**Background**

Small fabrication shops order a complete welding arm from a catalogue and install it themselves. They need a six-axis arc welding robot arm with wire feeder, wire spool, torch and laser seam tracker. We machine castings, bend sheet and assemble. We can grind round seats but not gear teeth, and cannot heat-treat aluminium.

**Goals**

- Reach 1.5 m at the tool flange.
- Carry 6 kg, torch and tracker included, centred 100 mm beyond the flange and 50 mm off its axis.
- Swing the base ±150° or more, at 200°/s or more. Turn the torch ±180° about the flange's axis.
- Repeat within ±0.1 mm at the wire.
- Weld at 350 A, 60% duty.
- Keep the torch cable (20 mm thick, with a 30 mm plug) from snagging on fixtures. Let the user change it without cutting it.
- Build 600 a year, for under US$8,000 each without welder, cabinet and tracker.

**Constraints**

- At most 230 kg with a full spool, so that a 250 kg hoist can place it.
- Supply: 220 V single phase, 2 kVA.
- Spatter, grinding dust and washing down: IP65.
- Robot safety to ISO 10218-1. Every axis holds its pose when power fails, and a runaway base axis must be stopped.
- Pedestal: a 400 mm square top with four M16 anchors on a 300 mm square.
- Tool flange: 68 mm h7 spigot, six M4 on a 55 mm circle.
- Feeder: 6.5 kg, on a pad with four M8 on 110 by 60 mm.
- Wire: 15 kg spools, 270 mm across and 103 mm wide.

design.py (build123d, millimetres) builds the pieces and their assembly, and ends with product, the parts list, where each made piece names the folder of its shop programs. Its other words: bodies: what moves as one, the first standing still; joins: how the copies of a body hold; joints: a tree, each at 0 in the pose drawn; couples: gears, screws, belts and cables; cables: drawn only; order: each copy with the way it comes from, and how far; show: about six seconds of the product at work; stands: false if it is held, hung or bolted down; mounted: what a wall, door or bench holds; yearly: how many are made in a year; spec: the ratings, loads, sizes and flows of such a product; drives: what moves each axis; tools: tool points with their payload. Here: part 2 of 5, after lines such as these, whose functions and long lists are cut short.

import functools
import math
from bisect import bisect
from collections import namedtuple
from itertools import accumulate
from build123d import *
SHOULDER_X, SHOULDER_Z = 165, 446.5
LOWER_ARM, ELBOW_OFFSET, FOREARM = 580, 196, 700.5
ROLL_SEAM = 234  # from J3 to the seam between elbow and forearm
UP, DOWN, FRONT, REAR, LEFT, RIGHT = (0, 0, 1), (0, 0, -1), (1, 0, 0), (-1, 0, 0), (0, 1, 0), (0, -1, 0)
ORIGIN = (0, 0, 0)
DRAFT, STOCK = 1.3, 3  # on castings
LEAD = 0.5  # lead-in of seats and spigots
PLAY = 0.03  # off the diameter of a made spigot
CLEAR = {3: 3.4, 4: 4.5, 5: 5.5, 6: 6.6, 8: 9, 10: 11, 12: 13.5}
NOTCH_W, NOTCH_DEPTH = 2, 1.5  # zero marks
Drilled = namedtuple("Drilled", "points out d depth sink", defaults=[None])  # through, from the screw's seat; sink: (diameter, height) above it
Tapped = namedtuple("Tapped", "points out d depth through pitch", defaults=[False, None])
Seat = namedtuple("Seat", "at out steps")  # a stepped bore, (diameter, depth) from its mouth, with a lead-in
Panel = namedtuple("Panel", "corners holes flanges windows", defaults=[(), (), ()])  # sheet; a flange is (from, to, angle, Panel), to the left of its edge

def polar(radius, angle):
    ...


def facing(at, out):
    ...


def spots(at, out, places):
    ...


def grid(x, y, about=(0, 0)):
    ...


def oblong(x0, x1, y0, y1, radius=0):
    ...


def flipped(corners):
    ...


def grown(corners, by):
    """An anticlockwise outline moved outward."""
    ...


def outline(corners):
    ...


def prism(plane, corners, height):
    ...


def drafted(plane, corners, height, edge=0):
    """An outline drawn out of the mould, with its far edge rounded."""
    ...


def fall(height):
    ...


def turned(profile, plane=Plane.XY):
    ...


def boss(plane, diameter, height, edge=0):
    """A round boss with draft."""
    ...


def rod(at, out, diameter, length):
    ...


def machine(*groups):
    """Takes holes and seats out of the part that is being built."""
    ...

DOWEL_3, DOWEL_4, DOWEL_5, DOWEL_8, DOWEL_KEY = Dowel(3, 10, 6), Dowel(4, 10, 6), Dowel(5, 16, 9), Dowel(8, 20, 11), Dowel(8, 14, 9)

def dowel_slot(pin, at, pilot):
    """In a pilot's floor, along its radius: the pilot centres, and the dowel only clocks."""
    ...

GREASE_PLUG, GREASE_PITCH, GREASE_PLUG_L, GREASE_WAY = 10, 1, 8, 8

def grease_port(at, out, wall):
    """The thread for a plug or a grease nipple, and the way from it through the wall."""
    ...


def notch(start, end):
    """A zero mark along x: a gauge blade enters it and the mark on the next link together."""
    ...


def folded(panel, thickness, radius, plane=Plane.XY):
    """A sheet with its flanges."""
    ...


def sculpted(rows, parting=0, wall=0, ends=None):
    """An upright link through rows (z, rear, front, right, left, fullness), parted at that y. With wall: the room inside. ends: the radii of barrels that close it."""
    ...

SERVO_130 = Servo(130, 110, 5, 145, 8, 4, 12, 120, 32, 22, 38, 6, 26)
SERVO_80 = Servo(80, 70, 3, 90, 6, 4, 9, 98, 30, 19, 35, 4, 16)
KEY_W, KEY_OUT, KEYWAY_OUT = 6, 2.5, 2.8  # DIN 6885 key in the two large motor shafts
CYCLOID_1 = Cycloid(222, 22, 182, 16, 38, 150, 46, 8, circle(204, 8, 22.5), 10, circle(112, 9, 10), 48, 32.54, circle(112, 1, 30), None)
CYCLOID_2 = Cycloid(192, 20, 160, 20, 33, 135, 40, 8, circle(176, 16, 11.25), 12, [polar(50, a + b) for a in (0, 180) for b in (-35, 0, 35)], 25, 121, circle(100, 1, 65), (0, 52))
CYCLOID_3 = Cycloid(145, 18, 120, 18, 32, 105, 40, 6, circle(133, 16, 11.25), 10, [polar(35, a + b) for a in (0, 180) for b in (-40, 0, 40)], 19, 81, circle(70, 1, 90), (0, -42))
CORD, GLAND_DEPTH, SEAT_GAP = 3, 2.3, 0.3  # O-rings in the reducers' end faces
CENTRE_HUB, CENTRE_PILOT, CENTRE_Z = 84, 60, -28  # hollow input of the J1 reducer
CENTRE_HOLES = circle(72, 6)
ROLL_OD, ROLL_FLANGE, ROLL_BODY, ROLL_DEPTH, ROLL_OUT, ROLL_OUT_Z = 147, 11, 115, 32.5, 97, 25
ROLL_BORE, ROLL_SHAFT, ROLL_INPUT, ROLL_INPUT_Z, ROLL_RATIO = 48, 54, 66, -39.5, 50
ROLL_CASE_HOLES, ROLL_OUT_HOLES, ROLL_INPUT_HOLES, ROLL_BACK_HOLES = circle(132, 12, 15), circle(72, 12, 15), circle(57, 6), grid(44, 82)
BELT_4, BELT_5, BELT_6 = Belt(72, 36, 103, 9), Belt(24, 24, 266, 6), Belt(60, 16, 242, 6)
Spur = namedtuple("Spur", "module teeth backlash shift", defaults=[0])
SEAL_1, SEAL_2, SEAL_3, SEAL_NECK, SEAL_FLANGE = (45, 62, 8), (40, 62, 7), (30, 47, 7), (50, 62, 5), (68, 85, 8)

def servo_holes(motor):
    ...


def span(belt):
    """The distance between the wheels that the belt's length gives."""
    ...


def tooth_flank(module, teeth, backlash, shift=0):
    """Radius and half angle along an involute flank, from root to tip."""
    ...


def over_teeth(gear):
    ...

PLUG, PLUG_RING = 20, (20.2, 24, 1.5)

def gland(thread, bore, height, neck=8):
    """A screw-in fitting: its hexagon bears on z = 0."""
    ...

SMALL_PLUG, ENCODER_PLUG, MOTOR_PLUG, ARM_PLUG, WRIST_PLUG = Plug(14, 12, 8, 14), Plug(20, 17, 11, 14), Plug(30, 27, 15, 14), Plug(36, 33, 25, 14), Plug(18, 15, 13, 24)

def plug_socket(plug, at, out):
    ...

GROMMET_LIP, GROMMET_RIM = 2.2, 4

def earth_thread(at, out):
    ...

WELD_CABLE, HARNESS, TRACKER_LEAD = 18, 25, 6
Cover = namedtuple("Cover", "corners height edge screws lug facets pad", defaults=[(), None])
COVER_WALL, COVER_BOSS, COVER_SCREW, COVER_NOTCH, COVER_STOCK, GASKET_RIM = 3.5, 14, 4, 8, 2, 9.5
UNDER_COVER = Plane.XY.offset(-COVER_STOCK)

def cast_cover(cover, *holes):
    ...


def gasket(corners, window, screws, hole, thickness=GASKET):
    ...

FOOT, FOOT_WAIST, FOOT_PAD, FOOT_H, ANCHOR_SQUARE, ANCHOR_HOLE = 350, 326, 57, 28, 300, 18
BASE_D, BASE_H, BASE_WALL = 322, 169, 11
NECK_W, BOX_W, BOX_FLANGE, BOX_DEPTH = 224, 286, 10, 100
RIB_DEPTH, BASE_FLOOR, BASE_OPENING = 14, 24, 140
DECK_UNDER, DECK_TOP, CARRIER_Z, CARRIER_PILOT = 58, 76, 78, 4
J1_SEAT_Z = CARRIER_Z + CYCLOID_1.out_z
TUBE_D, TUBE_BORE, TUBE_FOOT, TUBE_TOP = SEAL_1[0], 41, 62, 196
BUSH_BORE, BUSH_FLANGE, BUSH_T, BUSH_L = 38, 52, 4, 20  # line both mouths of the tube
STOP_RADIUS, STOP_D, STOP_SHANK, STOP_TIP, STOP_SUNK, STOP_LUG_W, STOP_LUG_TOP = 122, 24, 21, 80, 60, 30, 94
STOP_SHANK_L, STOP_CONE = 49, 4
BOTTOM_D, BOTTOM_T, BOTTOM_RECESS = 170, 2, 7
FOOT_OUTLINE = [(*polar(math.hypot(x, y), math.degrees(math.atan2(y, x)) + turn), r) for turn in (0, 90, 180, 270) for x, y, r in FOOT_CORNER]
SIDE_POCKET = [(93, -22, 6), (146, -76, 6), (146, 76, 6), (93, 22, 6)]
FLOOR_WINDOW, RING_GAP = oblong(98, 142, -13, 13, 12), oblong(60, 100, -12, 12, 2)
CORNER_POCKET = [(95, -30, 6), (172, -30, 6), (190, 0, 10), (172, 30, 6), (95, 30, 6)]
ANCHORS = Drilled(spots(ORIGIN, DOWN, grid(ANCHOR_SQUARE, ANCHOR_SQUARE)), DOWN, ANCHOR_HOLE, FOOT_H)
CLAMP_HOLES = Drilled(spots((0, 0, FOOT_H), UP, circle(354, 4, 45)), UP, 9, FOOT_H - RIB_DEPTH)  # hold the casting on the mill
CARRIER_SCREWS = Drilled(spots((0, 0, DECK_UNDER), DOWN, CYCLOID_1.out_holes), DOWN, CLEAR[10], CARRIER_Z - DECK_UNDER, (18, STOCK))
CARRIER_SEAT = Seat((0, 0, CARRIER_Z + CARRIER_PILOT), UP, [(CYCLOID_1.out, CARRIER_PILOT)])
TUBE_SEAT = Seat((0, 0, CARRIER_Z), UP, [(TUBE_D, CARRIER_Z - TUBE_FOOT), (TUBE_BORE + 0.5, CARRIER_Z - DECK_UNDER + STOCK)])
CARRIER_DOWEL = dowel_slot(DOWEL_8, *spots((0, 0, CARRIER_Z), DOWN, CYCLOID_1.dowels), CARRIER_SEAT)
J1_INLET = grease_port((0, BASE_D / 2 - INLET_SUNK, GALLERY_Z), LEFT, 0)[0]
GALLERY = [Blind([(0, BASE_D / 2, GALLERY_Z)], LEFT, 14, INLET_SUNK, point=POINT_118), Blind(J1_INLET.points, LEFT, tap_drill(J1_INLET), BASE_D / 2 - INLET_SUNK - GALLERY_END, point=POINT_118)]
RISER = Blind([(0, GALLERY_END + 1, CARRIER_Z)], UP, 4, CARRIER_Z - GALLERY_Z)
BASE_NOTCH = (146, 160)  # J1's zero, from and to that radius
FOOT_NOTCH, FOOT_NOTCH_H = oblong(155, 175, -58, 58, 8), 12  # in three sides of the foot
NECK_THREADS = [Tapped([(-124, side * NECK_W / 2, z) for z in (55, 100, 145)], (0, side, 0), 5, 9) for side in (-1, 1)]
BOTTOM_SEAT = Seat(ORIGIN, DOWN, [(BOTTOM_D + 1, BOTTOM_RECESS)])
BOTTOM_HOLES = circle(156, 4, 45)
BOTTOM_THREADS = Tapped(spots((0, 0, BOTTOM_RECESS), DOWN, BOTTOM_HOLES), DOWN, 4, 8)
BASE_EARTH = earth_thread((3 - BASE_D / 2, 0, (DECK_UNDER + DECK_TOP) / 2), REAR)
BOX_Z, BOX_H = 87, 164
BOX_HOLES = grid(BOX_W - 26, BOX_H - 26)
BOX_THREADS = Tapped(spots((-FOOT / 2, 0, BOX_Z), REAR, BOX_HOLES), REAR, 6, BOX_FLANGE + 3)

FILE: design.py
@functools.cache
def base_pattern():
    """The casting before its core; the rear face stands on as the core's print."""
    under, high = Plane.XY.offset(-STOCK), BASE_H + STOCK
    with BuildPart() as base:
        add(drafted(under, FOOT_OUTLINE, FOOT_H + STOCK, 3))
        add(boss(Plane.XY, BASE_D + 2, BASE_H, 2))
        add(drafted(under, oblong(-FOOT / 2 - 10, -90, -NECK_W / 2, NECK_W / 2, 8), high - 4, 4))
        add(drafted(under, oblong(-FOOT / 2 - 40, -FOOT / 2 + BOX_FLANGE + 1, -BOX_W / 2 - 4, BOX_W / 2 + 4, 6), high, 1))
        add(boss(facing((0, 0, BASE_H), DOWN), BASE_D - 2 * BASE_WALL - 2, BASE_H - DECK_TOP, 2), mode=Mode.SUBTRACT)
        add(boss(Plane.XY.offset(DECK_TOP), CYCLOID_1.out + 22, CARRIER_Z + CARRIER_PILOT + STOCK - DECK_TOP))
        add(drafted(Plane.XY.offset(DECK_TOP), oblong(-STOP_LUG_W / 2, STOP_LUG_W / 2, STOP_RADIUS - 12, BASE_D / 2 - 6, 3), STOP_LUG_TOP - DECK_TOP))
        add(drafted(Plane.XY.offset(DECK_TOP), oblong(-STOP_LUG_W, STOP_LUG_W, STOP_RADIUS - 16, BASE_D / 2 - 6, 3), STOP_TIP - 2 - DECK_TOP))
    return base.part


@functools.cache
def base_room():
    inner = BASE_D - 2 * BASE_WALL - 4
    with BuildPart() as room:
        add(prism(facing((-FOOT / 2, 0, 0), FRONT), oblong(-NECK_W / 2 + 13, NECK_W / 2 - 13, BASE_FLOOR, BASE_H - 16, 10), 90))
        add(rod((0, 0, DECK_UNDER), UP, BASE_D - 6, BASE_H), mode=Mode.SUBTRACT)
        add(rod((0, 0, BASE_FLOOR), UP, inner, DECK_UNDER - BASE_FLOOR))
        add(rod((0, 0, DECK_UNDER), DOWN, BASE_OPENING - 2, STOCK), mode=Mode.SUBTRACT)
        add(rod((0, 0, -STOCK), UP, BASE_OPENING, BASE_FLOOR + STOCK))
        add(rod((0, 0, BASE_FLOOR), UP, TUBE_BORE - 2 * STOCK, CARRIER_Z + CARRIER_PILOT + STOCK - BASE_FLOOR))
        for pocket, turn in ((SIDE_POCKET, 0), (CORNER_POCKET, 45)):  # between the ribs
            with PolarLocations(0, 4, turn):
                add(drafted(Plane.XY.offset(-STOCK), pocket, RIB_DEPTH + STOCK, 3))
        with PolarLocations(0, 3, -90, 270):
            add(prism(Plane.XY, FLOOR_WINDOW, BASE_FLOOR))
        add(prism(Plane.XY.offset(-STOCK), RING_GAP, RIB_DEPTH + STOCK))
    return room.part


def make_base():
    with BuildPart() as base:
        add(base_pattern())
        add(base_room(), mode=Mode.SUBTRACT)
        split(bisect_by=Plane.XY)
        split(bisect_by=facing((-FOOT / 2, 0, 0), FRONT))
        add(rod(CARRIER_SEAT.at, UP, CYCLOID_1.out + 30, STOCK), mode=Mode.SUBTRACT)
        add(rod((0, 0, DECK_UNDER), DOWN, BUSH_FLANGE + 2, STOCK), mode=Mode.SUBTRACT)
        add(prism(Plane((0, 0, BASE_H), RIGHT, UP), notch(*BASE_NOTCH), -NOTCH_DEPTH), mode=Mode.SUBTRACT)
        with PolarLocations(0, 3, -90, 270):
            add(prism(Plane.XY, FOOT_NOTCH, FOOT_NOTCH_H), mode=Mode.SUBTRACT)
        machine(CARRIER_SEAT, TUBE_SEAT, BOTTOM_SEAT, ANCHORS, CLAMP_HOLES, CARRIER_SCREWS, CARRIER_DOWEL, BOTTOM_THREADS, BOX_THREADS, BASE_EARTH, J1_INLET, *GALLERY, RISER, *NECK_THREADS)
    return base.part


BOTTOM_PLATE = Panel(oblong(-BOTTOM_D / 2, BOTTOM_D / 2, -BOTTOM_D / 2, BOTTOM_D / 2, BOTTOM_D / 2), [(x, y, CLEAR[4]) for x, y in BOTTOM_HOLES])
TUBE_PRESS, TUBE_L = TUBE_D + 0.06, TUBE_TOP - TUBE_FOOT
J1_TUBE = [(TUBE_BORE, 0, LEAD), (TUBE_PRESS, 0, 0.8), (TUBE_PRESS, TUBE_L, 0.8), (TUBE_BORE, TUBE_L, LEAD)]
TUBE_BUSH = [(BUSH_BORE, -BUSH_L, 0.4), (TUBE_BORE + 0.1, -BUSH_L, LEAD), (TUBE_BORE + 0.1, 0), (BUSH_FLANGE, 0), (BUSH_FLANGE, BUSH_T, 1), (BUSH_BORE + 8, BUSH_T), (BUSH_BORE + 2, 1.5), (BUSH_BORE, -3)]


def make_bottom_plate(): return folded(BOTTOM_PLATE, BOTTOM_T, 0)
def make_j1_cable_tube(): return turned(J1_TUBE)
def make_tube_bush(): return turned(TUBE_BUSH)


# The connector box: joint face on z = 0, its y points down
BOX_GASKET, BOX_GASKET_SET, BOX_WALL, BOX_LUG, BOX_NOTCH, PARTITION_T = 3, 2, 6, 10, 28, 2
BOX_HEIGHT = BOX_DEPTH - BOX_GASKET_SET - PARTITION_T
BOX_RIM = oblong(-BOX_W / 2, BOX_W / 2, -BOX_H / 2, BOX_H / 2, 8)
BOX_CORNER = [(BOX_W / 2 - 2, BOX_H / 2 - BOX_NOTCH, 10), (BOX_W / 2 - BOX_NOTCH, BOX_H / 2 - BOX_NOTCH, 8), (BOX_W / 2 - BOX_NOTCH, BOX_H / 2 - 2, 10)]
BOX_HALF = BOX_CORNER + [(-x, y, r) for x, y, r in BOX_CORNER[::-1]]
BOX_OUTLINE = BOX_HALF + flipped(BOX_HALF)
BOX_SCREWS = Drilled(spots((0, 0, BOX_LUG), UP, BOX_HOLES), UP, CLEAR[6], BOX_LUG)
HEAVY_PLUGS, HEAVY_CUT, HEAVY_HOLES = [(52, -30), (52, 30)], (82, 34), (103, 32)  # size 16B housings for motors and encoders
HEAVY_THREADS = Tapped(spots((0, 0, BOX_HEIGHT), UP, [p for at in HEAVY_PLUGS for p in grid(*HEAVY_HOLES, at)]), UP, 4, BOX_WALL, True)
WELD_PORT, FEEDER_PORT, HOSE_PORTS = (Tapped(spots((0, 0, BOX_HEIGHT), UP, at), UP, d, BOX_WALL, True) for at, d in (([(-92, 34)], 32), ([(-52, 34)], 20), ([(-22, 20), (-22, 50)], 16)))
BOARD_AT, BOARD_W, BOARD_H, BOARD_T, BOARD_POST = (-50, -32), 92, 66, 1.6, 24
BOARD_OUTLINE, BOARD_HOLES, BOARD_PLUG = oblong(-BOARD_W / 2, BOARD_W / 2, -BOARD_H / 2, BOARD_H / 2, 2), grid(BOARD_W - 10, BOARD_H - 10), (39.5, 0)
CELL_X, CELL_Y, CELL_L, CELL_PEGS, PEG_HOLE = 18, 11, 52, [(-2.75, -6), (-49.25, 6)], 2.65  # two Keystone 2460 AA holders, from their plus pins
BOARD_Z = BOX_HEIGHT - BOX_WALL - BOARD_POST
BOARD_THREADS = Tapped(spots((*BOARD_AT, BOARD_Z), DOWN, BOARD_HOLES), DOWN, 3, 8)
# The cells face a hatch in the rear wall, and are changed with the box and its cables in place
HATCH_AT, HATCH_T, HATCH_HOLES = (BOARD_AT[0] + CELL_X - CELL_L / 2, BOARD_AT[1]), 2, grid(84, 54)
HATCH_RIM, HATCH_WINDOW = oblong(-47, 47, -32, 32, 5), oblong(-37, 37, -22, 22, 6)
HATCH_THREADS = Tapped(spots((*HATCH_AT, BOX_HEIGHT), UP, HATCH_HOLES), UP, 4, BOX_WALL, True)


def box_pattern():
    with BuildPart() as box:
        add(drafted(UNDER_COVER, BOX_RIM, BOX_LUG + COVER_STOCK))
        add(drafted(UNDER_COVER, BOX_OUTLINE, BOX_HEIGHT + COVER_STOCK, 5))
    return box.part


def box_room():
    with BuildPart() as room:
        add(drafted(UNDER_COVER, grown(BOX_OUTLINE, -BOX_WALL), BOX_HEIGHT + COVER_STOCK - BOX_WALL, 1.5))
        add([boss(facing((x, y, BOX_HEIGHT - BOX_WALL), DOWN), 8, BOARD_POST) for x, y, _ in BOARD_THREADS.points], mode=Mode.SUBTRACT)
    return room.part


def heavy_cut(x, y):
    return oblong(x - HEAVY_CUT[0] / 2, x + HEAVY_CUT[0] / 2, y - HEAVY_CUT[1] / 2, y + HEAVY_CUT[1] / 2, 5)


def make_connector_box():
    with BuildPart() as box:
        add(box_pattern())
        add(box_room(), mode=Mode.SUBTRACT)
        split(bisect_by=Plane.XY)
        machine(BOX_SCREWS, HEAVY_THREADS, WELD_PORT, FEEDER_PORT, HOSE_PORTS, BOARD_THREADS, HATCH_THREADS)
        add(prism(facing((*HATCH_AT, BOX_HEIGHT), UP), HATCH_WINDOW, -BOX_WALL), mode=Mode.SUBTRACT)
        add([prism(Plane.XY.offset(BOX_HEIGHT - BOX_WALL), heavy_cut(*at), BOX_WALL) for at in HEAVY_PLUGS], mode=Mode.SUBTRACT)
    return box.part


BOX_SEAL = (BOX_RIM, oblong(-NECK_W / 2, NECK_W / 2, -BOX_H / 2 + 10, BOX_H / 2 - 10, 10), BOX_HOLES, CLEAR[6], BOX_GASKET)
HATCH_SEAL, HATCH = (HATCH_RIM, HATCH_WINDOW, HATCH_HOLES, CLEAR[4], BOX_GASKET), Panel(HATCH_RIM, [(x, y, CLEAR[4]) for x, y in HATCH_HOLES])


def make_box_gasket(): return gasket(*BOX_SEAL)
def make_hatch_gasket(): return gasket(*HATCH_SEAL)
def make_battery_hatch(): return folded(HATCH, HATCH_T, 0)


# A partition shuts the box off from the base; every line passes it in a seal of its own (y, diameter), in a split frame that is closed round the lines after their plugs are through
ENTRY_Z, ENTRY_L, ENTRY_W = 46, 168, 32
ENTRY_HOLES = {"welding": (-62, 14), "signal": (-36, 8), "gas": (-14, 8), "air": (4, 6), "motor": (28, 15), "encoder": (52, 11), "earth": (70, 4)}
ENTRY = oblong(-ENTRY_L / 2, ENTRY_L / 2, BOX_Z - ENTRY_Z - ENTRY_W / 2, BOX_Z - ENTRY_Z + ENTRY_W / 2, 10)
PARTITION = Panel(BOX_RIM, [(x, y, CLEAR[6]) for x, y in BOX_HOLES], windows=[ENTRY])


def make_box_partition(): return folded(PARTITION, PARTITION_T, 0)


def make_cable_entry():
    with BuildPart() as entry:
        add(prism(Plane.XY, ENTRY, PARTITION_T))
        add([prism(Plane.XY.offset(z), grown(ENTRY, lip), GROMMET_LIP) for z, lip in ((PARTITION_T, GROMMET_RIM), (-GROMMET_LIP, 1.5))])
        add([rod((y, BOX_Z - ENTRY_Z, -GROMMET_LIP), UP, d, 10) for y, d in ENTRY_HOLES.values()], mode=Mode.SUBTRACT)
    return entry.part


HEAVY_SCREWS = Drilled(spots((0, 0, 5), UP, grid(*HEAVY_HOLES)), UP, CLEAR[4], 5)


def make_heavy_connector():
    with BuildPart() as housing:
        add(prism(Plane.XY, oblong(-57, 57, -22, 22, 5), 5))
        add(prism(Plane.XY, oblong(-45, 45, -20, 20, 5), 24))
        add(prism(Plane.XY.offset(-16), oblong(-39, 39, -16, 16, 5), 16))
        add(prism(Plane.XY.offset(14), oblong(-40, 40, -16, 16, 3), 10), mode=Mode.SUBTRACT)
        with Locations((0, 0, 14)):
            with GridLocations(9, 6, 8, 5):  # contacts
                Hole(1.5, 6)
        add([rod((x, -23, 16), LEFT, 5, 46) - rod((x, -17, 16), LEFT, 6, 34) for x in (-28, 28)])  # pegs for the hood's levers
        machine(HEAVY_SCREWS)
    return housing.part


def make_battery_board():
    with BuildPart() as board:
        extrude(outline(BOARD_OUTLINE), BOARD_T)
        with Locations(*BOARD_HOLES):
            Hole(1.6)
        with Locations((CELL_X, CELL_Y), (CELL_X, -CELL_Y)):
            with Locations(*CELL_PEGS):
                Hole(PEG_HOLE / 2)
    return board.part


# ---------------------------------------------------------------- turret
TURRET_D, TURRET_UNDER, TURRET_DECK, TURRET_TOP, SKIRT_D, GEAR_ROOM = 336, 172, 188, 194, 232, 158
DECK_REAR, DECK_FRONT, DECK_W = -216, 44, 264
DECK = [(DECK_REAR - fall(DECK_W / 2), 0), (DECK_REAR, -DECK_W / 2, 10), (0, -DECK_W / 2), (0, DECK_W / 2), (DECK_REAR, DECK_W / 2, 10)]
SHOULDER_D, SHOULDER_LEFT, REDUCER_Y, MOTOR_2_Y, MOTOR_2_WELL = 200, 58, -50, 35, 178
SEAL_2_Y = 15
# z, rear, front, right, left, fullness
TURRET_NECK = [(180, 46, 160, -104, 88, 2.6), (230, 48, 169, -106, 78, 3), (280, 52, 184, -96, 64, 3.4), (325, 58, 207, -58, 56, 4), (370, 72, 228, -46, 53, 5), (410, 90, 236, -44, 52, 5)]
NECK_POCKET = [(68, 208, 12), (146, 208, 12), (158, 275, 60), (182, 330, 10), (76, 345, 10)]
SPUR_1, PINION_1 = Spur(1.5, 97, 0.1), Spur(1.5, 39, 0.1)
GEAR_CENTRES = SPUR_1.module * (SPUR_1.teeth + PINION_1.teeth) / 2
WHEEL_Z, WHEEL_W, PINION_W, PINION_HUB, PINION_ROOM = J1_SEAT_Z - CENTRE_Z, 14, 18, 36, 66
PINION_Z = TURRET_DECK - SERVO_130.length
PILOT_CORD, PILOT_GLAND = 2, (SERVO_130.pilot + 3.2, 2.6)  # O-ring round the J1 motor's pilot

J1_SEAT = Seat((0, 0, J1_SEAT_Z), DOWN, [(CYCLOID_1.pilot, CYCLOID_1.pilot_h + SEAT_GAP)])
J1_THREADS = Tapped(spots(J1_SEAT.at, DOWN, CYCLOID_1.case_holes), DOWN, 8, 15)
J1_SEAL_SEAT = Seat((0, 0, TURRET_UNDER), DOWN, [SEAL_1[1:], (TUBE_D + 3, TURRET_TOP - TURRET_UNDER)])
MOTOR_1_SEAT = Seat((-GEAR_CENTRES, 0, TURRET_DECK), UP, [PILOT_GLAND, (SERVO_130.pilot, SERVO_130.pilot_h + 1), (PINION_ROOM, SERVO_130.length + 4.5), (14, SERVO_130.length + 11)])
MOTOR_1_THREADS = Tapped(spots(MOTOR_1_SEAT.at, UP, servo_holes(SERVO_130)), UP, 8, TURRET_DECK - TURRET_UNDER, True)
# J1's grease outlet stands in the open, between the cover and the neck, over a bay of the gear room
J1_OUTLET, OUTLET_BAY = Tapped([(51, 69, TURRET_TOP - 1)], UP, GREASE_PLUG, TURRET_TOP - 1 - TURRET_UNDER, True, GREASE_PITCH), (24, 12)
J2_OUTLET = grease_port((SHOULDER_X, -8, SHOULDER_Z + SHOULDER_D / 2 + 1), UP, 42)
STOP_SEAT = Seat((0, -STOP_RADIUS, J1_SEAT_Z), DOWN, [(STOP_D, STOP_SUNK)])
STOP_BOSS, STOP_ROOT, STOP_L = oblong(-36, 36, -STOP_RADIUS - 23, -100, 20), STOP_D - PLAY, J1_SEAT_Z + STOP_SUNK - STOP_TIP
STOP_PIN = [(0, 0), (STOP_SHANK, 0, 1), (STOP_SHANK, STOP_SHANK_L), (STOP_ROOT, STOP_SHANK_L + STOP_CONE), (STOP_ROOT, STOP_L, 1), (0, STOP_L)]
STOP_SWEEP = 288  # the boss stays inside this circle, well clear of the base's cast wall
TURRET_EARTH = earth_thread((-90, -85, TURRET_DECK), UP)
# Three M10 eye bolts lift the robot with its arm folded back; they come off before it runs
LIFT_THREADS, LIFT_SEAT = Tapped([(70, -136, TURRET_DECK), (70, 136, TURRET_DECK), (-190, 112, TURRET_DECK)], UP, 10, TURRET_DECK - TURRET_UNDER, True), 28
POINTER_1_Y, POINTER_1_L, POINTER_1_W, POINTER_1_HOLES = -165, 25, 60, [(16, -15), (16, 15)]
POINTER_1_PLANE = Plane((0, POINTER_1_Y, TURRET_UNDER + POINTER_1_L - 1), DOWN, RIGHT)
POINTER_1_THREADS = Tapped([tuple(POINTER_1_PLANE.from_local_coords(at)) for at in POINTER_1_HOLES], RIGHT, 5, 10)
MARK_BLOCK, SHOULDER_NOTCH = oblong(52, 72, SHOULDER_Z - 17.5, SHOULDER_Z + 17.5, 3), (97, 107)  # J2's zero, from and to that radius
J2_SEAT = Seat((SHOULDER_X, REDUCER_Y, SHOULDER_Z), RIGHT, [(CYCLOID_2.pilot, CYCLOID_2.pilot_h + SEAT_GAP)])
J2_THREADS = Tapped(spots(J2_SEAT.at, RIGHT, CYCLOID_2.case_holes), RIGHT, 8, 17)
J2_SEAL_SEAT = Seat((SHOULDER_X, SEAL_2_Y, SHOULDER_Z), RIGHT, [SEAL_2[1:], (SEAL_2[0] + 10, MOTOR_2_Y - SEAL_2_Y)])
MOTOR_2_SEAT = Seat((SHOULDER_X, MOTOR_2_Y, SHOULDER_Z), LEFT, [(SERVO_130.pilot, SERVO_130.pilot_h + 1)])
MOTOR_2_THREADS = Tapped(spots(MOTOR_2_SEAT.at, LEFT, servo_holes(SERVO_130)), LEFT, 8, 15)

# The turret cover: bent from its sloping top, whose outer face is the flat's underside; it stands 25 higher at the front, and clears the J1 motor at the rear
HOOD_T, HOOD_L, HOOD_SLOPE, HOOD_REAR, HOOD_Z, HOOD_FOOT, HOOD_BEVEL = 2, 240, 6, -208, 338, 16, 36
HOOD_RIGHT, HOOD_LEFT, HOOD_BEND = 110, 74, 2 * HOOD_T  # outer faces and outer radius
HOOD_SCREW_X = (-197, -110, -35)
HOOD_THREADS = Tapped([(x, side * (y + HOOD_T + HOOD_FOOT / 2 + 1), TURRET_DECK) for side, y in ((-1, HOOD_RIGHT), (1, HOOD_LEFT)) for x in HOOD_SCREW_X], UP, 5, 9)
HOOD_PLANE = Plane((HOOD_REAR, 0, HOOD_Z), x_dir=(polar(1, HOOD_SLOPE)[0], 0, polar(1, HOOD_SLOPE)[1]), z_dir=(polar(1, HOOD_SLOPE)[1], 0, -polar(1, HOOD_SLOPE)[0]))
HARNESS_PORT, WELD_EXIT, HOSE_PORT, MOTOR_PORT = (-8, 284, 32), (-172, 256, 25.4), (-70, 234, 40), (0, 300, 40)  # x, z, diameter
HOOD_PANEL, HOOD_WINDOW = [(-112, 197, 6), (28, 197, 6), (28, 320, 6), (-112, 305, 6)], [(-100, 207, 8), (15, 207, 8), (15, 309, 8), (-100, 297, 8)]
PANEL_HOLES = [(-106, 203), (22, 203), (22, 313), (-106, 300)]
PANEL_THREADS = Tapped([(x, -HOOD_RIGHT, z) for x, z in PANEL_HOLES], RIGHT, 3, HOOD_T, True)
HOOD_SLANT = HOOD_PLANE.location * Pos(0, HOOD_RIGHT - HOOD_BEND - HOOD_BEVEL, HOOD_BEND) * Rot(45, 0, 0) * Pos(0, 0, -HOOD_BEND) * Rot(180, 0, 0)
HOOD_SPARES = Tapped([tuple((HOOD_SLANT * Pos(x, -18)).position) for x in (45, 80)], tuple(HOOD_SLANT.z_axis.direction), 3, HOOD_T, True)  # screws blank two threads for a cable tie's mount
BRACKET_HOLES = [(x, 147) for x in (-60, -20, 20)]
BRACKET_THREADS = Tapped(spots((0, 0, TURRET_DECK), UP, BRACKET_HOLES), UP, 8, TURRET_DECK - TURRET_UNDER, True)
SPLITTER_X, SPLITTER_Y, SPLITTER_H, SPLITTER_FOOT = (-27, 28), (-86, -60), 144, 4  # the distribution box, into which the trunks and the harnesses plug
SPLITTER_HOLES = [(-17, -53), (21, -93)]
SPLITTER_THREADS = Tapped(spots((0, 0, TURRET_DECK), UP, SPLITTER_HOLES), UP, 5, 8)


def both_ways(corners, right, left, edge=0):
    """An outline in the x-z plane, drawn out to both sides of the parting."""
    return [drafted(facing(ORIGIN, RIGHT), corners, right, edge), drafted(facing(ORIGIN, LEFT), flipped(corners), left, edge)]


@functools.cache
def turret_pattern():
    """All above the underside of the disc."""
    with BuildPart() as turret:
        add(rod((0, 0, TURRET_UNDER), UP, TURRET_D, TURRET_TOP + 1 - TURRET_UNDER))
        add(prism(Plane.XY.offset(TURRET_UNDER), DECK, TURRET_TOP + 1 - TURRET_UNDER))
        roof = [(-TURRET_D / 2, TURRET_TOP - fall(TURRET_D / 2)), (0, TURRET_TOP), (TURRET_D / 2, TURRET_TOP - fall(TURRET_D / 2)), (TURRET_D / 2, 200), (-TURRET_D / 2, 200)]
        add(prism(facing((-TURRET_D, 0, 0), FRONT), roof, 2 * TURRET_D), mode=Mode.SUBTRACT)
        add(sculpted(TURRET_NECK))
        add(boss(facing((SHOULDER_X, 0, SHOULDER_Z), RIGHT), SHOULDER_D + 2, STOCK - REDUCER_Y))
        add(boss(facing((SHOULDER_X, 0, SHOULDER_Z), LEFT), SHOULDER_D + 2, SHOULDER_LEFT, 5))
        add(both_ways(MARK_BLOCK, STOCK - REDUCER_Y, 10))
    return turret.part


@functools.cache
def turret_skirt():
    """What hangs under the disc, with the gear room."""
    with BuildPart() as skirt:
        add(rod((0, 0, TURRET_UNDER), DOWN, SKIRT_D, TURRET_UNDER - J1_SEAT_Z + STOCK))
        add(rod((-GEAR_CENTRES, 0, TURRET_UNDER), DOWN, PINION_ROOM + 18, 40))
        add(prism(Plane.XY.offset(J1_SEAT_Z - STOCK), STOP_BOSS, TURRET_UNDER - J1_SEAT_Z + STOCK) & rod((0, 0, TURRET_UNDER), DOWN, STOP_SWEEP, TURRET_UNDER))
        add([rod((0, 0, TURRET_UNDER), DOWN, GEAR_ROOM, 60), rod((*J1_OUTLET.points[0][:2], TURRET_UNDER), DOWN, *OUTLET_BAY)], mode=Mode.SUBTRACT)
        add(rod((0, 0, J1_SEAT_Z + CYCLOID_1.pilot_h - STOCK), DOWN, CYCLOID_1.pilot - 2 * STOCK, 30), mode=Mode.SUBTRACT)
    return skirt.part


def drive_room(unit, seal, seal_y, motor_y, well, left):
    """The core through a shoulder or elbow barrel: (diameter, y) from the reducer's side."""
    mouth, step, room, eye = unit.pilot - 2 * STOCK, REDUCER_Y + unit.pilot_h - STOCK, unit.pilot - 22, seal[0] + 2
    return [(0, REDUCER_Y - STOCK), (mouth, REDUCER_Y - STOCK), (mouth, step), (room, step), (room - 16, seal_y), (eye, seal_y), (eye, motor_y + STOCK), (well - 2 * STOCK, motor_y + STOCK), (well - 2 * STOCK, left), (0, left)]


def shoulder_room():
    return turned(drive_room(CYCLOID_2, SEAL_2, SEAL_2_Y, MOTOR_2_Y, MOTOR_2_WELL, SHOULDER_LEFT), facing((SHOULDER_X, 0, SHOULDER_Z), LEFT))


def neck_pocket():
    return prism(facing((0, 100, 0), RIGHT), NECK_POCKET, 128)


def make_turret():
    with BuildPart() as turret:
        add(turret_pattern())
        add(turret_skirt())
        add([shoulder_room(), neck_pocket()], mode=Mode.SUBTRACT)
        split(bisect_by=Plane.XY.offset(J1_SEAT_Z))
        add(prism(Plane.XY.offset(TURRET_DECK), oblong(DECK_REAR - 10, DECK_FRONT, -TURRET_D, TURRET_D), 10), mode=Mode.SUBTRACT)
        add([rod(J2_SEAT.at, RIGHT, SHOULDER_D + 6, 20), rod(MOTOR_2_SEAT.at, LEFT, MOTOR_2_WELL, 30)], mode=Mode.SUBTRACT)
        add(prism(facing((0, REDUCER_Y, 0), RIGHT), grown(MARK_BLOCK, 2), STOCK), mode=Mode.SUBTRACT)
        add(prism(Plane(J2_SEAT.at, REAR, LEFT), notch(*SHOULDER_NOTCH), NOTCH_DEPTH), mode=Mode.SUBTRACT)
        add(prism(facing((0, POINTER_1_Y, TURRET_UNDER), RIGHT), oblong(-40, 40, -5, 30), 10), mode=Mode.SUBTRACT)
        add([rod(at, UP, LIFT_SEAT, TURRET_TOP - TURRET_DECK) for at in LIFT_THREADS.points], mode=Mode.SUBTRACT)
        machine(J1_SEAT, J1_SEAL_SEAT, MOTOR_1_SEAT, J2_SEAT, J2_SEAL_SEAT, MOTOR_2_SEAT, STOP_SEAT, J1_OUTLET, *J2_OUTLET)
        machine(J1_THREADS, MOTOR_1_THREADS, J2_THREADS, MOTOR_2_THREADS, HOOD_THREADS, BRACKET_THREADS, SPLITTER_THREADS, TURRET_EARTH, LIFT_THREADS, POINTER_1_THREADS)
    return turret.part


def make_stop_pin(): return turned(STOP_PIN)


def hood_panel():
    cos, sin = polar(1, HOOD_SLOPE)
    start, length = 1, HOOD_L - 2  # the bends stop short of the corners
    low, run = TURRET_DECK + HOOD_BEND, length * cos

    def side(way, drop, port, *windows):
        """A side wall that begins that far under the top; way is 1 if its edge runs toward the front."""
        x0, z0 = HOOD_REAR + start * cos + drop * sin, HOOD_Z + start * sin - drop * cos
        back = HOOD_REAR + start * cos + HOOD_BEND * sin

        def at(x, z):
            along = (x - x0) * cos + (z - z0) * sin
            return along if way > 0 else length - along, (x - x0) * sin - (z - z0) * cos
        first, last = (at(back, low), at(back + run, low))[::way]
        foot = Panel([(0, 0), (run, 0), (run, HOOD_FOOT, 4), (0, HOOD_FOOT, 4)], [(x - back if way > 0 else back + run - x, HOOD_FOOT / 2 + 1, CLEAR[5]) for x in HOOD_SCREW_X])
        return Panel([(0, 0), (length, 0), last, first], [(*at(*port[:2]), port[2])], [(first, last, -90, foot)], [[(*at(x, z), r) for x, z, r in corners[::-way]] for corners in windows])

    def end(way, height):
        """An end wall; way is 1 if its edge runs toward the right."""
        width = right - left - 2
        corners = [(0, 0, 0), (width, 0, 0), (width + HOOD_BEVEL + 2, HOOD_BEVEL + 2, 0), (width + HOOD_BEVEL + 2, height, 0), (0, height, 0)]
        return Panel(corners if way > 0 else [(width - x, y) for x, y, _ in corners[::-1]])

    left, right, rear_h = HOOD_BEND - HOOD_LEFT, HOOD_RIGHT - HOOD_BEND - HOOD_BEVEL, HOOD_Z - HOOD_BEND - TURRET_DECK - 1
    slant = HOOD_BEVEL * math.sqrt(2)
    bevel = Panel(oblong(0, length, 0, slant), [], [((0, slant), (length, slant), 45, side(1, HOOD_BEND + HOOD_BEVEL, WELD_EXIT, HOOD_WINDOW))])
    return Panel(oblong(0, HOOD_L, left, right), [], [
        ((start + length, left), (start, left), 90, side(-1, HOOD_BEND, MOTOR_PORT)),
        ((start, right), (start + length, right), 45, bevel),
        ((HOOD_L, right - 1), (HOOD_L, left + 1), 90 + HOOD_SLOPE, end(-1, rear_h + HOOD_L * sin)),
        ((0, left + 1), (0, right - 1), 90 - HOOD_SLOPE, end(1, rear_h))])


def make_turret_cover():
    with BuildPart() as hood:
        add(folded(hood_panel(), HOOD_T, HOOD_T, HOOD_PLANE))
        machine(PANEL_THREADS, HOOD_SPARES)
    return hood.part


ACCESS_PANEL = Panel(HOOD_PANEL, [HARNESS_PORT, HOSE_PORT, *((x, z, CLEAR[3]) for x, z in PANEL_HOLES)])


def make_access_panel(): return folded(ACCESS_PANEL, HOOD_T, 0)


def spur_teeth(size, width, start=0):
    flank, teeth = tooth_flank(*size), size.teeth
    with BuildPart() as gear:
        with BuildSketch():
            with BuildLine():
                for k in range(teeth):
                    middle = start + 360 * k / teeth
                    rising, falling = ([polar(r, middle + side * math.degrees(half)) for r, half in flank] for side in (-1, 1))
                    Spline(*rising)
                    RadiusArc(rising[-1], falling[-1], -flank[-1][0])
                    Spline(*falling[::-1])
                    RadiusArc(falling[0], polar(flank[0][0], middle + 360 / teeth - math.degrees(flank[0][1])), -flank[0][0])
            make_face()
        extrude(amount=width)
    return gear.part

WHEEL_BLANK = [(CENTRE_PILOT, 0, LEAD), (over_teeth(SPUR_1), 0), (over_teeth(SPUR_1), WHEEL_W), (CENTRE_PILOT, WHEEL_W, LEAD)]
WHEEL_SCREWS = Drilled(spots((0, 0, WHEEL_W - 5.5), UP, CENTRE_HOLES), UP, CLEAR[5], WHEEL_W - 5.5, (9.5, 5.5))
PINION_L = SERVO_130.length - SERVO_130.collar
PINION_BLANK = [(SERVO_130.shaft + 0.02, 0, LEAD), (over_teeth(PINION_1), 0), (over_teeth(PINION_1), PINION_W), (PINION_HUB, PINION_W), (PINION_HUB, PINION_L, LEAD), (SERVO_130.shaft + 0.02, PINION_L, LEAD)]
PINION_KEYWAY = SERVO_130.shaft / 2 + KEYWAY_OUT


def make_j1_wheel():
    with BuildPart() as wheel:
        add(spur_teeth(SPUR_1, WHEEL_W))
        machine(Seat(ORIGIN, DOWN, [(CENTRE_PILOT, WHEEL_W - 1)]), Seat((0, 0, WHEEL_W), UP, [(CENTRE_PILOT, WHEEL_W - 1)]), WHEEL_SCREWS)
    return wheel.part


def make_j1_pinion():
    bore = PINION_BLANK[0][0]
    with BuildPart() as pinion:
        add(spur_teeth(PINION_1, PINION_W))
        add(turned([(0, PINION_W), *PINION_BLANK[3:5], (0, PINION_L)]))
        machine(Seat(ORIGIN, DOWN, [(bore, PINION_W)]), Seat((0, 0, PINION_L), UP, [(bore, PINION_W)]))
        add(prism(Plane.XY, oblong(0, PINION_KEYWAY, -KEY_W / 2, KEY_W / 2), PINION_L), mode=Mode.SUBTRACT)
    return pinion.part


SPLITTER_SCREWS = Drilled(spots((0, 0, TURRET_DECK + SPLITTER_FOOT), UP, SPLITTER_HOLES), UP, CLEAR[5], SPLITTER_FOOT)
Spout, SPOUT_L = namedtuple("Spout", "at out d plug", defaults=[None]), 6
SPOUTS = {  # a socket for each cable that moves, and a tail for those that lie still on the turret
    **{name: Spout((x, SPLITTER_Y[1], z), LEFT, *size) for name, x, z, *size in (("motor", 11, 254, 15, MOTOR_PLUG), ("encoder", -10, 276, 11, ENCODER_PLUG), ("signal", 12, 226, 8, SMALL_PLUG), ("J1 motor", 14, 290, 8),
                                                                                 ("J1 encoder", -8, 324, 6), ("J2 motor", 20, 305, 8), ("J2 encoder", 10, 316, 6))},
    "arm": Spout((HARNESS_PORT[0], SPLITTER_Y[0], HARNESS_PORT[1]), RIGHT, HARNESS, ARM_PLUG),
    **{name: Spout((SPLITTER_X[0], y, z), REAR, *size) for name, y, z, *size in (("feeder", -76, 244, 7, SMALL_PLUG), ("tracker supply", -76, 227, 6, SMALL_PLUG), ("tracker data", -76, 210, 6, SMALL_PLUG), ("earth", -66, 198, 3))}}
LOOM_SOCKETS = [plug_socket(spout.plug, spout.at, spout.out) for spout in SPOUTS.values() if spout.plug]


def make_loom_splitter():
    deck = Plane.XY.offset(TURRET_DECK)
    with BuildPart() as housing:
        add(prism(deck, oblong(*SPLITTER_X, SPLITTER_Y[0] - 14, SPLITTER_Y[1] + 14, 5), SPLITTER_FOOT))
        add(prism(deck, oblong(*SPLITTER_X, *SPLITTER_Y, 2), SPLITTER_H))
        add([rod(spout.at, spout.out, spout.d + 3, SPOUT_L) - rod(spout.at, spout.out, spout.d, SPOUT_L) for spout in SPOUTS.values() if not spout.plug])
        machine(SPLITTER_SCREWS, *LOOM_SOCKETS)
    return housing.part


ELBOW_GLAND, GLAND_RISE, GLAND_REACH = 25, 42, 34


def make_elbow_gland():
    """The thread points to -z and the cable leaves along +x."""
    with BuildPart() as fitting:
        add(gland(ELBOW_GLAND, 0, 16, 26))
        add(prism(Plane.XY, oblong(-30, 30, -30, 30, 6), 2))
        with BuildLine(Plane.XZ) as way:
            FilletPolyline((0, 10), (0, GLAND_RISE), (GLAND_REACH, GLAND_RISE), radius=20)
        sweep(Plane.XY.offset(10) * Face(Wire.make_circle(14)), way.line)
        add(rod((GLAND_REACH - 12, 0, GLAND_RISE), FRONT, 31, 12))
    return fitting.part


# ---------------------------------------------------------------- lower arm, about J2
ARM_PARTING, ARM_WALL, HUB_Y, HUB_PILOT = -120, 8, -86, 4
ARM_ENDS = (91, 71)
# height, rear, front, right, left, fullness
ARM = [(-91, -91, 91, -136, -90, 5), (30, -91, 84, -149, -92, 5), (75, -91, 68, -164, -96, 5), (130, -91, 53, -177, -102, 5), (240, -90, 42, -186, -108, 5), (350, -87, 40, -188, -109, 5),
       (430, -83, 43, -187, -108, 5), (490, -79, 53, -180, -102, 5), (540, -74, 66, -162, -94, 5), (LOWER_ARM + 71, -71, 71, -144, -90, 5)]
ARM_ROOM = [(92, -91, 62, -169, -98, 5), *ARM[3:7], (462, -78, 45, -184, -106, 5), (492, -56, 37, -176, -108, 5)]
Hub = namedtuple("Hub", "z unit boss pocket floor mouth reach washer toward")  # reach: how far the pocket's mouth runs along the arm; toward: the reducer's x
HUBS = [Hub(0, CYCLOID_2, 160, 146, -112, 100, 124, (13, 24, 2.5), REAR), Hub(LOWER_ARM, CYCLOID_3, 126, 112, -108, 78, -120, (10.5, 20, 2), FRONT)]


def on_hub(hub, y, places):
    return [tuple(Plane((0, y, hub.z), hub.toward, RIGHT).from_local_coords(at)) for at in places]


HUB_SEATS = [Seat((0, HUB_Y, hub.z), LEFT, [(hub.unit.out, HUB_PILOT)]) for hub in HUBS]
# Six screws of class 12.9 carry each joint's torque by friction, on degreased faces
HUB_SCREWS = [Drilled(on_hub(hub, hub.floor, hub.unit.out_holes), RIGHT, CLEAR[hub.unit.out_screw], HUB_Y - HUB_PILOT - hub.floor, (hub.washer[1] + 2, STOCK)) for hub in HUBS]
HUB_DOWELS = [dowel_slot(DOWEL_8, *on_hub(hub, HUB_Y - HUB_PILOT, hub.unit.dowels), seat) for hub, seat in zip(HUBS, HUB_SEATS)]
HUB_INLETS = [grease_port(*on_hub(hub, hub.floor - STOCK, [hub.unit.inlet]), RIGHT, HUB_Y - HUB_PILOT - hub.floor + STOCK) for hub in HUBS]
ARM_EARTH = earth_thread((22, HUBS[0].floor - STOCK, 57), RIGHT)
HUB_PLUGS = [Tapped([(0, hub.floor, hub.z)], RIGHT, PLUG, HUB_Y - HUB_PILOT - hub.floor, True) for hub in HUBS]
PLUG_SEAT = 28
# Two holes drain the mouth of each pocket; the four also bolt the casting to its fixture
ARM_DRAINS = Drilled([(x, ARM_PARTING - 2, z) for x, z in ((-40, 96), (28, 96), (-32, 500), (18, 500))], RIGHT, CLEAR[6], 30)
CLIP_Y, CLIP_X, CLIP_HEIGHTS = -190, -38, (193, 406)
POST_D, HARNESS_POSTS = 16, Tapped([(2, -133, 106), (-2, -133, 476)], RIGHT, 5, 11)  # a clip grips the harness in each mouth
SPARE_THREADS = Tapped([(-20, -180, 135), (-20, -187, 445)], RIGHT, 5, 17, True)
# Pointers show the zeros of J1 to J4 at a notch or a notched plate on the next link; J6 has a notch in both links
POINTER_2_X, POINTER_2_L = -98, 44
POINTER_X, POINTER_Y, POINTER_3_L, POINTER_4_L, POINTER_W, POINTER_T, POINTER_HOLES = 74, -96, 38, 24, 20, 2, [(4, -5), (4, 5)]
POINTER_THREADS = Tapped(spots((POINTER_X, POINTER_Y, LOWER_ARM), FRONT, POINTER_HOLES), FRONT, 3, 7.5)
POINTER_2_THREADS = Tapped(spots((POINTER_2_X, POINTER_Y, 0), REAR, POINTER_HOLES), REAR, 3, 7.5)
CLIP_THREADS = Tapped([(CLIP_X, CLIP_Y, z) for z in CLIP_HEIGHTS], RIGHT, 5, 18, True)


@functools.cache
def lower_arm_pattern():
    with BuildPart() as arm:
        add(sculpted(ARM, ARM_PARTING, ends=ARM_ENDS))
        add([boss(facing((0, ARM_PARTING + 6, hub.z), LEFT), hub.boss, HUB_Y + STOCK - ARM_PARTING - 6) for hub in HUBS])
        add([drafted(facing((CLIP_X, CLIP_Y + 11, z), RIGHT), oblong(-10, 26, -10, 10, 6), 11 + COVER_STOCK) for z in CLIP_HEIGHTS])
        for z, x0, x1 in ((0, POINTER_2_X - 2.5, -76), (LOWER_ARM, 50, POINTER_X + 2.5)):
            add(drafted(facing((0, ARM_PARTING + 0.5, z), LEFT), oblong(x0, x1, -POINTER_W / 2, POINTER_W / 2, 2), HUB_Y - ARM_PARTING - 2))
    return arm.part


def harness_posts():
    return [rod(at, LEFT, POST_D, 30) for at in HARNESS_POSTS.points]


def hub_mouth(hub):
    return oblong(-hub.mouth / 2 - 10, hub.mouth / 2 - 6, *sorted((0, -hub.reach)), 20)


def hub_pocket(hub, outer=-200):
    """The open pocket round a hub's screws, with the mouth through which the harness enters the arm."""
    plane = facing((0, outer, hub.z), LEFT)
    with BuildPart() as pocket:
        add(boss(plane, hub.pocket + 4, hub.floor - STOCK - outer, 4))
        add(drafted(plane, hub_mouth(hub), ARM_PARTING - 2 - outer, 4))
        add(harness_posts(), mode=Mode.SUBTRACT)
    return pocket.part


@functools.cache
def lower_arm_room():
    return sculpted(ARM_ROOM, ARM_PARTING - 8, ARM_WALL) - harness_posts()


def make_lower_arm():
    with BuildPart() as arm:
        add(lower_arm_pattern())
        add([hub_pocket(hub) for hub in HUBS], mode=Mode.SUBTRACT)
        add(lower_arm_room(), mode=Mode.SUBTRACT)
        split(bisect_by=facing((0, HUB_Y, 0), RIGHT))
        split(bisect_by=facing((0, CLIP_Y, 0), LEFT))
        add([rod(plug.points[0], RIGHT, PLUG_SEAT, STOCK) for plug in HUB_PLUGS], mode=Mode.SUBTRACT)
        add(prism(facing((POINTER_X, ARM_PARTING, LOWER_ARM), FRONT), oblong(0, 40, -POINTER_W, POINTER_W), STOCK), mode=Mode.SUBTRACT)
        add(prism(facing((POINTER_2_X, ARM_PARTING, 0), REAR), oblong(0, 40, -POINTER_W, POINTER_W), STOCK), mode=Mode.SUBTRACT)
        machine(*HUB_SEATS, *HUB_SCREWS, *HUB_DOWELS, *HUB_PLUGS, *HUB_INLETS[0], *HUB_INLETS[1])
        machine(CLIP_THREADS, HARNESS_POSTS, SPARE_THREADS, POINTER_THREADS, POINTER_2_THREADS, ARM_EARTH, ARM_DRAINS)
    return arm.part


def pointer(length, width=POINTER_W, holes=POINTER_HOLES, screw=3):
    half = [(length, 1.5, 0), (length, width / 2, 1), (0, width / 2, 1)]
    return Panel([*flipped(half), (length - 3, 0, 0), *half], [(x, y, CLEAR[screw]) for x, y in holes])


POINTER_1 = pointer(POINTER_1_L, POINTER_1_W, POINTER_1_HOLES, POINTER_1_THREADS.d)
ZERO_PLATE_L, ZERO_PLATE_W, ZERO_PLATE_HOLES = 8, 24, [(4, -7), (4, 7)]
ZERO_PLATE = pointer(ZERO_PLATE_L, ZERO_PLATE_W, ZERO_PLATE_HOLES)


def make_j1_pointer(): return folded(POINTER_1, POINTER_T, 0)
def make_j2_pointer(): return folded(pointer(POINTER_2_L), POINTER_T, 0)
def make_j3_pointer(): return folded(pointer(POINTER_3_L), POINTER_T, 0)
def make_j4_pointer(): return folded(pointer(POINTER_4_L), POINTER_T, 0)
def make_zero_plate(): return folded(ZERO_PLATE, POINTER_T, 0)


def zero_threads(plane):
    return Tapped([tuple(plane.from_local_coords(at)) for at in ZERO_PLATE_HOLES], tuple(plane.z_dir), 3, 7.5)


# ---------------------------------------------------------------- elbow housing, about J3
ELBOW_D, ELBOW_LEFT, MOTOR_3_Y, MOTOR_3_WELL, SEAL_3_Y = 150, 48, 15, 114, -5
PAD_Z, PAD_W, PAD_HOLES = 85, 96, grid(110, 60, (-45, 0))
PAD = [(-121, PAD_Z + STOCK, 3), (-121, 56, 8), (-62, 8, 0), (34, 8, 0), (34, PAD_Z + STOCK, 3)]
PAD_POCKET = [(-108, 74, 4), (-108, 60, 4), (-78, 36, 4), (-58, 74, 4)]
PAD_LANE, PAD_LANE_DEPTH = (-83, -7), 3
NECK_LUG = [(150, 52, 6), (184, 52, 8), (192, 110, 3), (150, 110, 3)]
# height, rear, front, right, left, fullness
ELBOW_NECK = [(-58, 10, 42, -30, 30, 3), (-40, 0, 94, -45, 44, 5), (0, 5, 128, -47, 46, 6), (50, 45, 168, -58, 52, 6), (100, 86, 200, -72, 60, 6), (150, 96, 218, -74, 64, 5)]
ELBOW_WALL, HOUSING_D, HOUSING_REAR, HOUSING_FRONT, BULKHEAD = 9, 188, 84, ROLL_SEAM - 1, 20
SIDE_Y, SIDE_WALL = -118, 10
BULGE = [(HOUSING_REAR - STOCK, 57, 0), (HOUSING_REAR - STOCK, -76, 0), (104, -103, 12), (188, -103, 14), (204, -20, 60), (204, 57, 14)]  # about the J4 line
BULGE_RISE = 26
TOP_PAD, TOP_PAD_Z = (138, 184, 56), 102
BELT_4_X = HOUSING_FRONT + ROLL_INPUT_Z - 9.5
PLATE_T, RAIL_X, RAIL_IN, RAIL_OUT = 5, 169, 31, 47
MOTOR_4_Y = -span(BELT_4)
SLOTS_4 = grid(26, 76, (-3, 0))
REAR_WINDOW = oblong(-106, 58, -RAIL_OUT, RAIL_OUT, 8)
SIDE_FACETS = [Plane((148, -14, 22), z_dir=(x, y, 1)) for x, y in ((0.08, 0), (-0.08, 0), (0, 0.06), (0, -0.05))]
SIDE_COVER = Cover([(88, 53, 14), (88, -20, 100), (108, -100, 16), (184, -100, 16), (200, -20, 100), (200, 53, 14)], 22, 9, [(96, 45), (115, -92), (177, -92), (192, 45)], 9, SIDE_FACETS, (148, -62, 52, 8, 4))
SIDE_WINDOW = grown(SIDE_COVER.corners, -15)
REAR_COVER = Cover([(-116, -56, 12), (-30, -77, 80), (72, -77, 66), (72, 73, 66), (-116, 73, 12)], 20, 6, [(-85, -56), (-10, -70), (42, -58), (42, 54), (-20, 66), (-104, 64)], 7)  # its y points down
REAR_SEAL_WINDOW = grown(REAR_WINDOW, 1)
SIDE_PLANE, REAR_PLANE = facing((0, SIDE_Y, ELBOW_OFFSET), RIGHT), facing((HOUSING_REAR, 0, ELBOW_OFFSET), REAR)

J3_SEAT = Seat((0, REDUCER_Y, 0), RIGHT, [(CYCLOID_3.pilot, CYCLOID_3.pilot_h + SEAT_GAP)])
J3_THREADS = Tapped(spots(J3_SEAT.at, RIGHT, CYCLOID_3.case_holes), RIGHT, 6, 14)
J3_SEAL_SEAT = Seat((0, SEAL_3_Y, 0), RIGHT, [SEAL_3[1:], (SEAL_3[0] + 8, MOTOR_3_Y - SEAL_3_Y)])
MOTOR_3_SEAT = Seat((0, MOTOR_3_Y, 0), LEFT, [(SERVO_80.pilot, SERVO_80.pilot_h + 1)])
MOTOR_3_THREADS = Tapped(spots(MOTOR_3_SEAT.at, LEFT, servo_holes(SERVO_80)), LEFT, 6, 13)
J3_OUTLET = grease_port((-ELBOW_D / 2 - 1, -20, 0), REAR, 36)  # on top when the forearm points down
ZERO_NOTCH = (72, 78)  # from and to that radius
ZERO_3, ZERO_3_PAD = Plane((ZERO_NOTCH[1] + ZERO_PLATE_L, REDUCER_Y, 0), REAR, RIGHT), oblong(70, 88, -14, 14, 2)
ZERO_3_THREADS = zero_threads(ZERO_3)
POINTER_4_AT = (217, -95, ELBOW_OFFSET)
POINTER_4_THREADS = Tapped(spots(POINTER_4_AT, RIGHT, POINTER_HOLES), RIGHT, 3, 7.5)
PAD_THREADS = Tapped(spots((0, 0, PAD_Z), UP, PAD_HOLES), UP, 8, 16)
J4_SEAT = Seat((HOUSING_FRONT, 0, ELBOW_OFFSET), FRONT, [(ROLL_BODY, BULKHEAD)])
J4_THREADS = Tapped(spots(J4_SEAT.at, FRONT, ROLL_CASE_HOLES), FRONT, 5, 11)
# Three holes bolt the casting to its fixture while the rear window is faced; the J4 reducer's flange covers them
FIXTURE_HOLES = Drilled(spots(J4_SEAT.at, FRONT, [(-66, 0), (52, -36), (52, 36)]), FRONT, CLEAR[5], BULKHEAD)
RAIL_THREADS = Tapped(spots((RAIL_X, MOTOR_4_Y, ELBOW_OFFSET), REAR, SLOTS_4), REAR, 4, 10)
SIDE_THREADS = Tapped(spots(SIDE_PLANE.origin, RIGHT, SIDE_COVER.screws), RIGHT, COVER_SCREW, 7.5)
REAR_THREADS = Tapped(spots(REAR_PLANE.origin, REAR, REAR_COVER.screws), REAR, COVER_SCREW, 9.5)
LEAD_PORT = Tapped([(128, 62, 72)], LEFT, 32, 20, True)  # the J3 motor's leads pass it with their plugs on
ELBOW_EARTH = earth_thread((160, 42, 125), RIGHT)  # reached through the side window
HARNESS_ENTRY = Tapped([(*SIDE_COVER.pad[:2], SIDE_COVER.height + SIDE_COVER.pad[4])], UP, 36, sum(SIDE_COVER.pad[3:]), True)
TORCH_PORT = Drilled([(0, 0, REAR_COVER.height)], UP, 40, COVER_WALL)


def bulge(inset):
    """The side bay for the J4 motor, with a shoulder that rises to the roll housing."""
    outer = grown(BULGE, -inset)
    inner = [(x, z + BULGE_RISE if z > 0 else z, r) for x, z, r in grown(BULGE, fall(-SIDE_Y) + 0.5 - inset)]
    face = SIDE_Y + SIDE_WALL if inset else SIDE_Y - STOCK
    with BuildPart() as bay:
        loft([facing((0, y, ELBOW_OFFSET), RIGHT) * outline(corners) for y, corners in ((0, inner), (face, outer))], ruled=True)
    return bay.part


@functools.cache
def elbow_pattern():
    axis, front = facing((0, 0, ELBOW_OFFSET), FRONT), HOUSING_FRONT + STOCK
    with BuildPart() as elbow:
        add(turned([(0, HOUSING_REAR - STOCK), (HOUSING_D - 14, HOUSING_REAR - STOCK), (HOUSING_D - 14, 104), (HOUSING_D, 124), (HOUSING_D, front), (0, front)], axis))
        add(bulge(0))
        add(sculpted(ELBOW_NECK))
        add(boss(facing(ORIGIN, RIGHT), ELBOW_D + 2, STOCK - REDUCER_Y))
        add(boss(facing(ORIGIN, LEFT), ELBOW_D + 2, ELBOW_LEFT, 6))
        add(both_ways(PAD, PAD_W / 2 - 1, PAD_W / 2 - 1, 2))
        add([drafted(facing((0, -PAD_W / 2, 0), LEFT), flipped(PAD_POCKET), 10, 2), drafted(facing((0, PAD_W / 2, 0), RIGHT), PAD_POCKET, 10, 2)], mode=Mode.SUBTRACT)
        add(both_ways(oblong(*TOP_PAD[:2], ELBOW_OFFSET + 70, ELBOW_OFFSET + TOP_PAD_Z, 5), TOP_PAD[2] / 2, TOP_PAD[2] / 2, 3))
        add(both_ways(NECK_LUG, 12, 12, 2))
        add(drafted(facing(J3_SEAT.at, RIGHT).offset(-6), ZERO_3_PAD, 6 + STOCK))
        add(drafted(facing(POINTER_4_AT, RIGHT).offset(-5), oblong(-1, front - POINTER_4_AT[0] - 1, -POINTER_W / 2 - 1, POINTER_W / 2 + 1, 1), 5 + COVER_STOCK))
        x, y, z = LEAD_PORT.points[0]
        add(boss(facing((x, y - 20, z), LEFT), LEAD_PORT.d + 14, 20, 2))
    return elbow.part


@functools.cache
def elbow_room():
    inside, bulkhead = HOUSING_REAR + 14, HOUSING_FRONT - BULKHEAD
    with BuildPart() as room:
        add(sculpted(ELBOW_NECK[2:], 0, ELBOW_WALL))
        add(rod((0, -80, 0), LEFT, ELBOW_D + 4, 160), mode=Mode.SUBTRACT)
        add(turned([(0, inside), (HOUSING_D - 34, inside), (HOUSING_D - 2 * ELBOW_WALL, 128), (HOUSING_D - 2 * ELBOW_WALL, bulkhead), (ROLL_BODY - 2 * STOCK, bulkhead),
                    (ROLL_BODY - 2 * STOCK, HOUSING_FRONT + STOCK), (0, HOUSING_FRONT + STOCK)], facing((0, 0, ELBOW_OFFSET), FRONT)))
        add(bulge(ELBOW_WALL - 1) & Solid.make_box(200, 300, 300, Plane((inside, -150, 50))))
        rail = oblong(SIDE_Y, -52, RAIL_IN, RAIL_OUT + 40)
        add([prism(facing((RAIL_X - STOCK, 0, ELBOW_OFFSET), FRONT), corners, bulkhead - RAIL_X + STOCK + 1) for corners in (rail, flipped(oblong(SIDE_Y, -52, RAIL_IN, RAIL_OUT)))], mode=Mode.SUBTRACT)
        add([rod(at, LEFT, 12, SIDE_WALL + 2.5) for at in SIDE_THREADS.points], mode=Mode.SUBTRACT)  # bosses that keep the cover's holes blind
        add(rod(ELBOW_EARTH.points[0], LEFT, 18, 22), mode=Mode.SUBTRACT)
        add(prism(REAR_PLANE.offset(-15), REAR_WINDOW, 15 + STOCK))
        add(prism(SIDE_PLANE.offset(-SIDE_WALL), SIDE_WINDOW, SIDE_WALL + STOCK))
    return room.part


def elbow_drive_room():
    return turned(drive_room(CYCLOID_3, SEAL_3, SEAL_3_Y, MOTOR_3_Y, MOTOR_3_WELL, ELBOW_LEFT), facing(ORIGIN, LEFT))


RAIL_FACE = oblong(-105.5, -37, 0.5 - RAIL_OUT, RAIL_OUT - 0.5, 10)


def make_elbow_housing():
    with BuildPart() as elbow:
        add(elbow_pattern())
        add([elbow_room(), elbow_drive_room()], mode=Mode.SUBTRACT)
        split(bisect_by=facing(J4_SEAT.at, REAR))
        split(bisect_by=SIDE_PLANE, keep=Keep.BOTTOM)
        add(prism(REAR_PLANE, oblong(-130, 100, -100, 96), 10), mode=Mode.SUBTRACT)
        add(prism(Plane.XY.offset(PAD_Z), oblong(-130, 40, -PAD_W / 2, PAD_W / 2), 5), mode=Mode.SUBTRACT)
        add(prism(Plane.XY.offset(PAD_Z), oblong(*PAD_LANE, -PAD_W / 2, PAD_W / 2), -PAD_LANE_DEPTH), mode=Mode.SUBTRACT)
        add(prism(facing((RAIL_X, 0, ELBOW_OFFSET), REAR), RAIL_FACE, STOCK), mode=Mode.SUBTRACT)
        add([rod(J3_SEAT.at, RIGHT, ELBOW_D + 6, 20), rod(MOTOR_3_SEAT.at, LEFT, MOTOR_3_WELL, 40)], mode=Mode.SUBTRACT)
        add(prism(facing(POINTER_4_AT, RIGHT), oblong(-2, 20, -POINTER_W, POINTER_W), COVER_STOCK), mode=Mode.SUBTRACT)
        add(prism(facing(J3_SEAT.at, RIGHT), grown(ZERO_3_PAD, 3), 2 * STOCK), mode=Mode.SUBTRACT)
        add(prism(facing(J3_SEAT.at, LEFT), notch(*ZERO_NOTCH), NOTCH_DEPTH), mode=Mode.SUBTRACT)
        machine(J3_SEAT, J3_SEAL_SEAT, MOTOR_3_SEAT, J4_SEAT, *J3_OUTLET, FIXTURE_HOLES, ZERO_3_THREADS)
        machine(J3_THREADS, MOTOR_3_THREADS, PAD_THREADS, J4_THREADS, RAIL_THREADS, SIDE_THREADS, REAR_THREADS, LEAD_PORT, ELBOW_EARTH, POINTER_4_THREADS)
    return elbow.part


def make_elbow_side_cover(): return cast_cover(SIDE_COVER, HARNESS_ENTRY)
def make_elbow_rear_cover(): return cast_cover(REAR_COVER, TORCH_PORT)
